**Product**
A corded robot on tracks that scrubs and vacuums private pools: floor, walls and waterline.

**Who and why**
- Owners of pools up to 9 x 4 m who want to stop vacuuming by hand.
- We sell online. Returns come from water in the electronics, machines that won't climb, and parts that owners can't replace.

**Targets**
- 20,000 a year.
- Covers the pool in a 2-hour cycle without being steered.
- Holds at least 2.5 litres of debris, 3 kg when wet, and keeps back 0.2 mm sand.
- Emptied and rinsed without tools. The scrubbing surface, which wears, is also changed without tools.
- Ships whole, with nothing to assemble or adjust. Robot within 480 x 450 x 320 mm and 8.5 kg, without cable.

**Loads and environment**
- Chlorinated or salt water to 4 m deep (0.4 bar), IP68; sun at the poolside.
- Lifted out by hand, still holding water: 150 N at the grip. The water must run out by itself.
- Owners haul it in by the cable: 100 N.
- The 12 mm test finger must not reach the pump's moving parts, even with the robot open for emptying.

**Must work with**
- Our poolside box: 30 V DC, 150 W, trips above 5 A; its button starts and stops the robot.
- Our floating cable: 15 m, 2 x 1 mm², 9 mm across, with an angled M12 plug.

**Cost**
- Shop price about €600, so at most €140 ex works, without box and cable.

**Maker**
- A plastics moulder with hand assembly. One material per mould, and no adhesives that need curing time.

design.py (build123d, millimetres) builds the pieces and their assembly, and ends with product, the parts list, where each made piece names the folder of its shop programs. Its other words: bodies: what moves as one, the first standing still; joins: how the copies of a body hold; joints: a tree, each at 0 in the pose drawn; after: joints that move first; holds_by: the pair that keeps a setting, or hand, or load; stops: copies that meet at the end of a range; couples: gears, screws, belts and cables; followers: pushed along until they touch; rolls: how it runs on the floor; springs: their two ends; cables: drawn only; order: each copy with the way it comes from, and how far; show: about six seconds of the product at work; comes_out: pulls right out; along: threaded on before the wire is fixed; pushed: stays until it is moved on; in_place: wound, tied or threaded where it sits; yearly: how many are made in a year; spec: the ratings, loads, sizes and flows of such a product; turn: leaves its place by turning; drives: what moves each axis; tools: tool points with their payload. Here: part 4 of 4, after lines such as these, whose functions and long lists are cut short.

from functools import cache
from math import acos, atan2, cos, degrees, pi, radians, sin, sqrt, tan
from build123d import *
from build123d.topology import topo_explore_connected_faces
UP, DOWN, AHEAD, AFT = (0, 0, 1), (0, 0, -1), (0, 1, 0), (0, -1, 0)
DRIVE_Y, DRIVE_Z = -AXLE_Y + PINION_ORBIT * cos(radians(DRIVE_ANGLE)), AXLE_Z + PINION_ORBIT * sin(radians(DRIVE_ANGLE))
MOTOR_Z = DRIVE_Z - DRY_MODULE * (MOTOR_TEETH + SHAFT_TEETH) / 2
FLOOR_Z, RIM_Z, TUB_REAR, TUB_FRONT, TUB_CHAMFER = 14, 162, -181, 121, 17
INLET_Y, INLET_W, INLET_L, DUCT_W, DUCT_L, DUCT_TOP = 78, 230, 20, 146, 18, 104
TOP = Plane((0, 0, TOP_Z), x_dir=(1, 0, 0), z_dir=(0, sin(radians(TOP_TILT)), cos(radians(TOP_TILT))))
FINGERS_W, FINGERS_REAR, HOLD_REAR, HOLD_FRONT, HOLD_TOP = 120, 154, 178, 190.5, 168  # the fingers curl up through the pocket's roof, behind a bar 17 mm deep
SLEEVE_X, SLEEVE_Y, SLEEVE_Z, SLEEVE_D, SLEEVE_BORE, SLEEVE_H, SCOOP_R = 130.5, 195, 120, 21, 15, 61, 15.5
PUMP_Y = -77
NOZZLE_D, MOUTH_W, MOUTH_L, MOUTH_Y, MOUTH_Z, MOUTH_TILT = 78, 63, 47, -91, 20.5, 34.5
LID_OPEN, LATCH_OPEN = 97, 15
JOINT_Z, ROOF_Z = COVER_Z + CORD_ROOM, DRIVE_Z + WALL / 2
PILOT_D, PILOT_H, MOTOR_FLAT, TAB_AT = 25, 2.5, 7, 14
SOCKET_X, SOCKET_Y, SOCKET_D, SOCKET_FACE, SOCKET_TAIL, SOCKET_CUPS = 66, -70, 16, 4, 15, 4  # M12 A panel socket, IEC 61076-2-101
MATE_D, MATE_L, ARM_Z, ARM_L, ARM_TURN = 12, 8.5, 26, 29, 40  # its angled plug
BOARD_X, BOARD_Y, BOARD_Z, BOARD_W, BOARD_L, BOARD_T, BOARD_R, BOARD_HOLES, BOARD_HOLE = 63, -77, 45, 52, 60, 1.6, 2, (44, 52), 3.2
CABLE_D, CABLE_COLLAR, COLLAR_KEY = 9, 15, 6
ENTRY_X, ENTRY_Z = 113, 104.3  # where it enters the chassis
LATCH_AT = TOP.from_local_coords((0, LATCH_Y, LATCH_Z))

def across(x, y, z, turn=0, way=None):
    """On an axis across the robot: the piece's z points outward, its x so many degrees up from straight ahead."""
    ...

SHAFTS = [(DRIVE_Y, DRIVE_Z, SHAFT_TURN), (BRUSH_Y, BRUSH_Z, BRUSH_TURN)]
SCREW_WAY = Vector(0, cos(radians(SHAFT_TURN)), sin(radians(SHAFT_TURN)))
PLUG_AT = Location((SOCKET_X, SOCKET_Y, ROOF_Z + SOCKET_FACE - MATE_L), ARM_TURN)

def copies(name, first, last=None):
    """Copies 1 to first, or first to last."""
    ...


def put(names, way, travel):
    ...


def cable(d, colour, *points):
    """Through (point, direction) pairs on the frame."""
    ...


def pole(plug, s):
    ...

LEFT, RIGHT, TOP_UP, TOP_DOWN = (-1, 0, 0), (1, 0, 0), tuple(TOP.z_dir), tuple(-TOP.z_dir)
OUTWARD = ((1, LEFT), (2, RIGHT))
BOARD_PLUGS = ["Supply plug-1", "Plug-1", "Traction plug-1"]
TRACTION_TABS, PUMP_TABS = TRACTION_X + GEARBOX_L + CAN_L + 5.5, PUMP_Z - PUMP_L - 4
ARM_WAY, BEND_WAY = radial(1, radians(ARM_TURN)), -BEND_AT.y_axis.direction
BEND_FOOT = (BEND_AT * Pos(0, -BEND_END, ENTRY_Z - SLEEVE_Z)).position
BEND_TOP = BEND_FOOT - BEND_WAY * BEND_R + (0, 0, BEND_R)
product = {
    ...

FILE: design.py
    # 5 V, 30 mA: regulator U1, for the controller U2, the shunt's amplifier U4, the tilt switch SW1 and the thermistor R7.
    # Traction motor, 24 V pulsed, 1 A at its rated torque, limited to 1.15 A: H-bridge U3, plug J3 (XH, 3 A), two leads of AWG 22. It has no brake and no encoder.
    # Pump motor, 24 V pulsed, 3.6 A, limited to 6 A by U2: MOSFET Q1 with flywheel diode D2, plug J2 (VH, two ways), two leads. Shunt R5 and U4 give U2 0.4 V an ampere.
    # U2 stops both drives after a second above 4.3 A (a jammed impeller), or when R7, beside D2, passes 90 C; the motor's own cut-out opens at 120 C.
    "cables": [  # the floating cable runs on for 15 m from the sleeve's mouth
        cable(CABLE_D, "#303032 rubber", ((BEND_TOP.X, BEND_TOP.Y, SLEEVE_Z + SLEEVE_H - 1), DOWN), (BEND_TOP, DOWN), (BEND_FOOT, BEND_WAY),
              ((ENTRY_X, BEND_FOOT.Y - 18, ENTRY_Z), AFT), ((ENTRY_X, TUB_FRONT - 14, ENTRY_Z), AFT), ((ENTRY_X, 0, ENTRY_Z + 14), (0, -1, 0.1)),
              (PLUG_AT.position + ARM_WAY * ARM_L + (0, 0, ARM_Z), -ARM_WAY)),
        *[lead for s, colour in ((-1, "red plastic"), (1, "black plastic")) for lead in (
            cable(2.4, colour, ((SOCKET_X + 2 * s, SOCKET_Y, ROOF_Z - SOCKET_TAIL - SOCKET_CUPS), DOWN), ((SOCKET_X + 8 + 2 * s, SOCKET_Y - 13, 70), (0.5, -0.85, 0)),  # a loop lets the cover down
                  ((SOCKET_X + 17 + 2 * s, SOCKET_Y - 27, 82), UP), ((SOCKET_X + 18 + 2 * s, SOCKET_Y - 14, 94), AHEAD), ((SOCKET_X + 13 + 2 * s, SOCKET_Y + 11, 89), (-0.5, 0.7, -0.5)), (pole("supply", s), DOWN)),
            cable(1.6, colour, (pole("traction", s), UP), ((TRACTION_TABS + 12 + 2 * s, DRIVE_Y + 19, MOTOR_Z + 19 - 2 * s), AFT), ((TRACTION_TABS, DRIVE_Y, MOTOR_Z + s * TAB_AT), LEFT)),
            cable(2, colour, (pole("pump", s), UP), ((BOARD_X - 20 + 2 * s, PUMP_Y + s * 9, MOTOR_Z + 8), (0, s, 0)), ((BOARD_X - 29, PUMP_Y + s * 18, BOARD_Z + 8), DOWN),
                  ((BOARD_X - 39, PUMP_Y + s * 16, PUMP_TABS - 2), LEFT), ((2.4, PUMP_Y + s * TAB_AT, PUMP_TABS), LEFT)))],
    ],
    "order": [
        put("Chassis-1", UP, 200),
        put("Rear cover-1", AFT, 60), put(copies("Rear screw", 4), AHEAD, 20),
        put(["Floor blade-1", *copies("Drain flap", 2)], DOWN, 20), put(copies("Floor screw", 7), DOWN, 20),
        put(copies("Drain flap", 3, 4), AFT, 20), put(copies("Drain screw", 4), AFT, 20),
        {"group": "block cover", "steps": [
            put("Motor cover-1", UP, 10), put(["Traction motor-1", "Traction shaft-1"], RIGHT, 30), put(copies("Traction screw", 4), LEFT, 20), put("Motor gear-1", LEFT, 25),
            {"group": "board", "steps": [put("Board-1", UP, 10), put(BOARD_PLUGS, UP, 20)]}, put("@board", UP, 50), put(copies("Board screw", 4), UP, 50), put(["Desiccant-1", "O-ring-1", "Motor ring-1"], UP, 60)]},
        {"group": "motor block", "steps": [
            put("Motor housing-1", UP, 10), put("Shaft gear-1", DOWN, 90), put("Shaft-1", LEFT, 280), put("Gear screw-1", SCREW_WAY, 70),
            *[step for k, way in OUTWARD for step in (put([f"Bearing inner ring-{k}", f"Bearing outer ring-{k}"], way, 100), put(f"Shaft seal-{k}", way, 100))],
            put(["Pump motor-1", "Pump shaft-1"], DOWN, 180), put("Shaft seal-3", UP, 60),
            put("Supply socket-1", UP, 40), put("Socket nut-1", DOWN, 70), put("@block cover", DOWN, 70), put(copies("Block screw", 12), DOWN, 25),
            put("Impeller-1", UP, 30), put("Impeller screw-1", UP, 20)]},
        put("@motor block", UP, 150), put(copies("Mount screw", 4), UP, 150),
        put("Cable sleeve-1", UP, 80), put(["Cable plug-1", "Cable collar-1"], UP, 80),  # all three come on the cable, which is laid in from above
        put("Cable clamp-1", UP, 80), put(copies("Clamp screw", 2), UP, 80), put("Handle-1", UP, 80), put(copies("Handle screw", 4), UP, 90),
        {"group": "deck", "steps": [put("Deck-1", UP, 10), put(copies("Float", 2), DOWN, 130), put("Flow guide-1", UP, 30), put(copies("Guide screw", 2), UP, 20)]},
        put("@deck", UP, 100), put(copies("Deck screw", 2), UP, 100),
        {"group": "basket", "steps": [
            put("Basket-1", UP, 10), put("Inlet lip-1", DOWN, 30), put("Floor mesh-1", UP, 160), put(copies("End mesh", 4) + copies("Side mesh", 2), UP, 130), put("Check flap-1", UP, 140), put(copies("Flap screw", 3), UP, 140),
            put("Bail-1", UP, 30), *[put(f"Bail pin-{k}", (-way[0], 0, 0), 20) for k, way in OUTWARD]]},
        put("@basket", UP, 170),
        {"group": "top", "steps": [
            put("Shell-1", UP, 10), {"put": ["Rear panel-1"], "path": [[0, 30, 0], [0, 0, -160]]}, put("Band-1", TOP_UP, 40), put("Grip-1", DOWN, 140), put(copies("Band screw", 8), TOP_DOWN, 20),
            put("Hinge bar-1", TOP_UP, 30), *[{"put": [f"Hinge pin-{k}"], "path": [[16 * way[0], 0, 0], [0, 0, 20]]} for k, way in OUTWARD],
            put("Lid-1", TOP_UP, 40), put(copies("Hinge screw", 2), TOP_DOWN, 20), put("Latch spring-1", TOP_UP, 30),
            {**put("Latch-1", TOP_UP, 40), "turn": {"at": list(LATCH_AT), "axis": list(RIGHT), "angle": 10}},
            *[{"put": [f"Latch pin-{k}"], "path": [[12 * way[0], 0, 0], [0, 0, -12], [0, 50, 0]]} for k, way in OUTWARD]]},
        {"group": "brush", "steps": [
            put("Shaft-2", UP, 10), put("Brush coupler-1", LEFT, 200), *[put(f"Brush core-{k}", way, 180) for k, way in OUTWARD]]},
        *[{"group": f"side {k}", "steps": [put(f"Side frame-{k}", way, 10), put(f"Side cover-{k}", way, 30), put(copies("Cover screw", 2 * k - 1, 2 * k), (-way[0], 0, 0), 60)]} for k, way in OUTWARD],
        put("@side 1", LEFT, 50), put(copies("Frame screw", 4), LEFT, 60), put("@brush", RIGHT, 340), put("@side 2", RIGHT, 50), put(copies("Frame screw", 5, 8), RIGHT, 60),
        {"put": ["Brush mat-1"], "in_place": "wound"},
        put(["Pinion-1", "Brush bush-1"], LEFT, 60), put(["Loose pinion-1", "Pinion-2"], RIGHT, 60), put("Drive dog-1", RIGHT, 60),
        *[step for k, way in OUTWARD for step in (
            *[put(f"Circlip-{k + 2 * n}", -across(0, y, z, turn, 1).x_axis.direction, 12) for n, (y, z, turn) in enumerate(SHAFTS)],
            *[put([f"{name}-{k}", f"{name}-{k + 2}"], way, 60) for name in ("Wheel", "Wheel bush", "Wheel screw", "Hub cap")],
            {"put": [f"Track-{k}"], "in_place": "wound"})],  # the endless track is stretched over the wheels
        put("@top", UP, 200), put(copies("Shell screw", 4), DOWN, 170),
    ],
    "show": [
        {"move": {"traction": 1080, "impeller": 2880}, "seconds": 2, "steady": True}, {"move": {"traction": 0, "impeller": 5040}, "seconds": 1.5, "steady": True},
        {"move": {"latch": LATCH_OPEN}, "seconds": 0.3}, {"move": {"lid": LID_OPEN}, "seconds": 0.9}, {"move": {"bail": 90}, "seconds": 0.4}, {"move": {"basket": 165}, "seconds": 1},
    ],
    "spec": {
        "size": [400, 430, 290], "grams": 7500, "volts": 30, "watts": 150, "ip": 68,
        "loads": [*[{"on": "Handle-1", "newtons": 150, "way": list(way), "at": [0, HOLD_REAR, HOLD_TOP - 10]} for way in (UP, AHEAD)],  # as it is lifted, and as it hangs
                  {"on": "Cable clamp-1", "newtons": 100, "way": list(UP)}, {"in": "Motor housing-1", "bar": 0.4}],
        "flows": [{"of": "water", "bar": 0.05, "in": [0, INLET_Y, FLOOR_Z + 3], "out": list(TOP.from_local_coords((0, MOUTH_Y + 2, MOUTH_Z - 4))), "bore": 10}],
    },
}
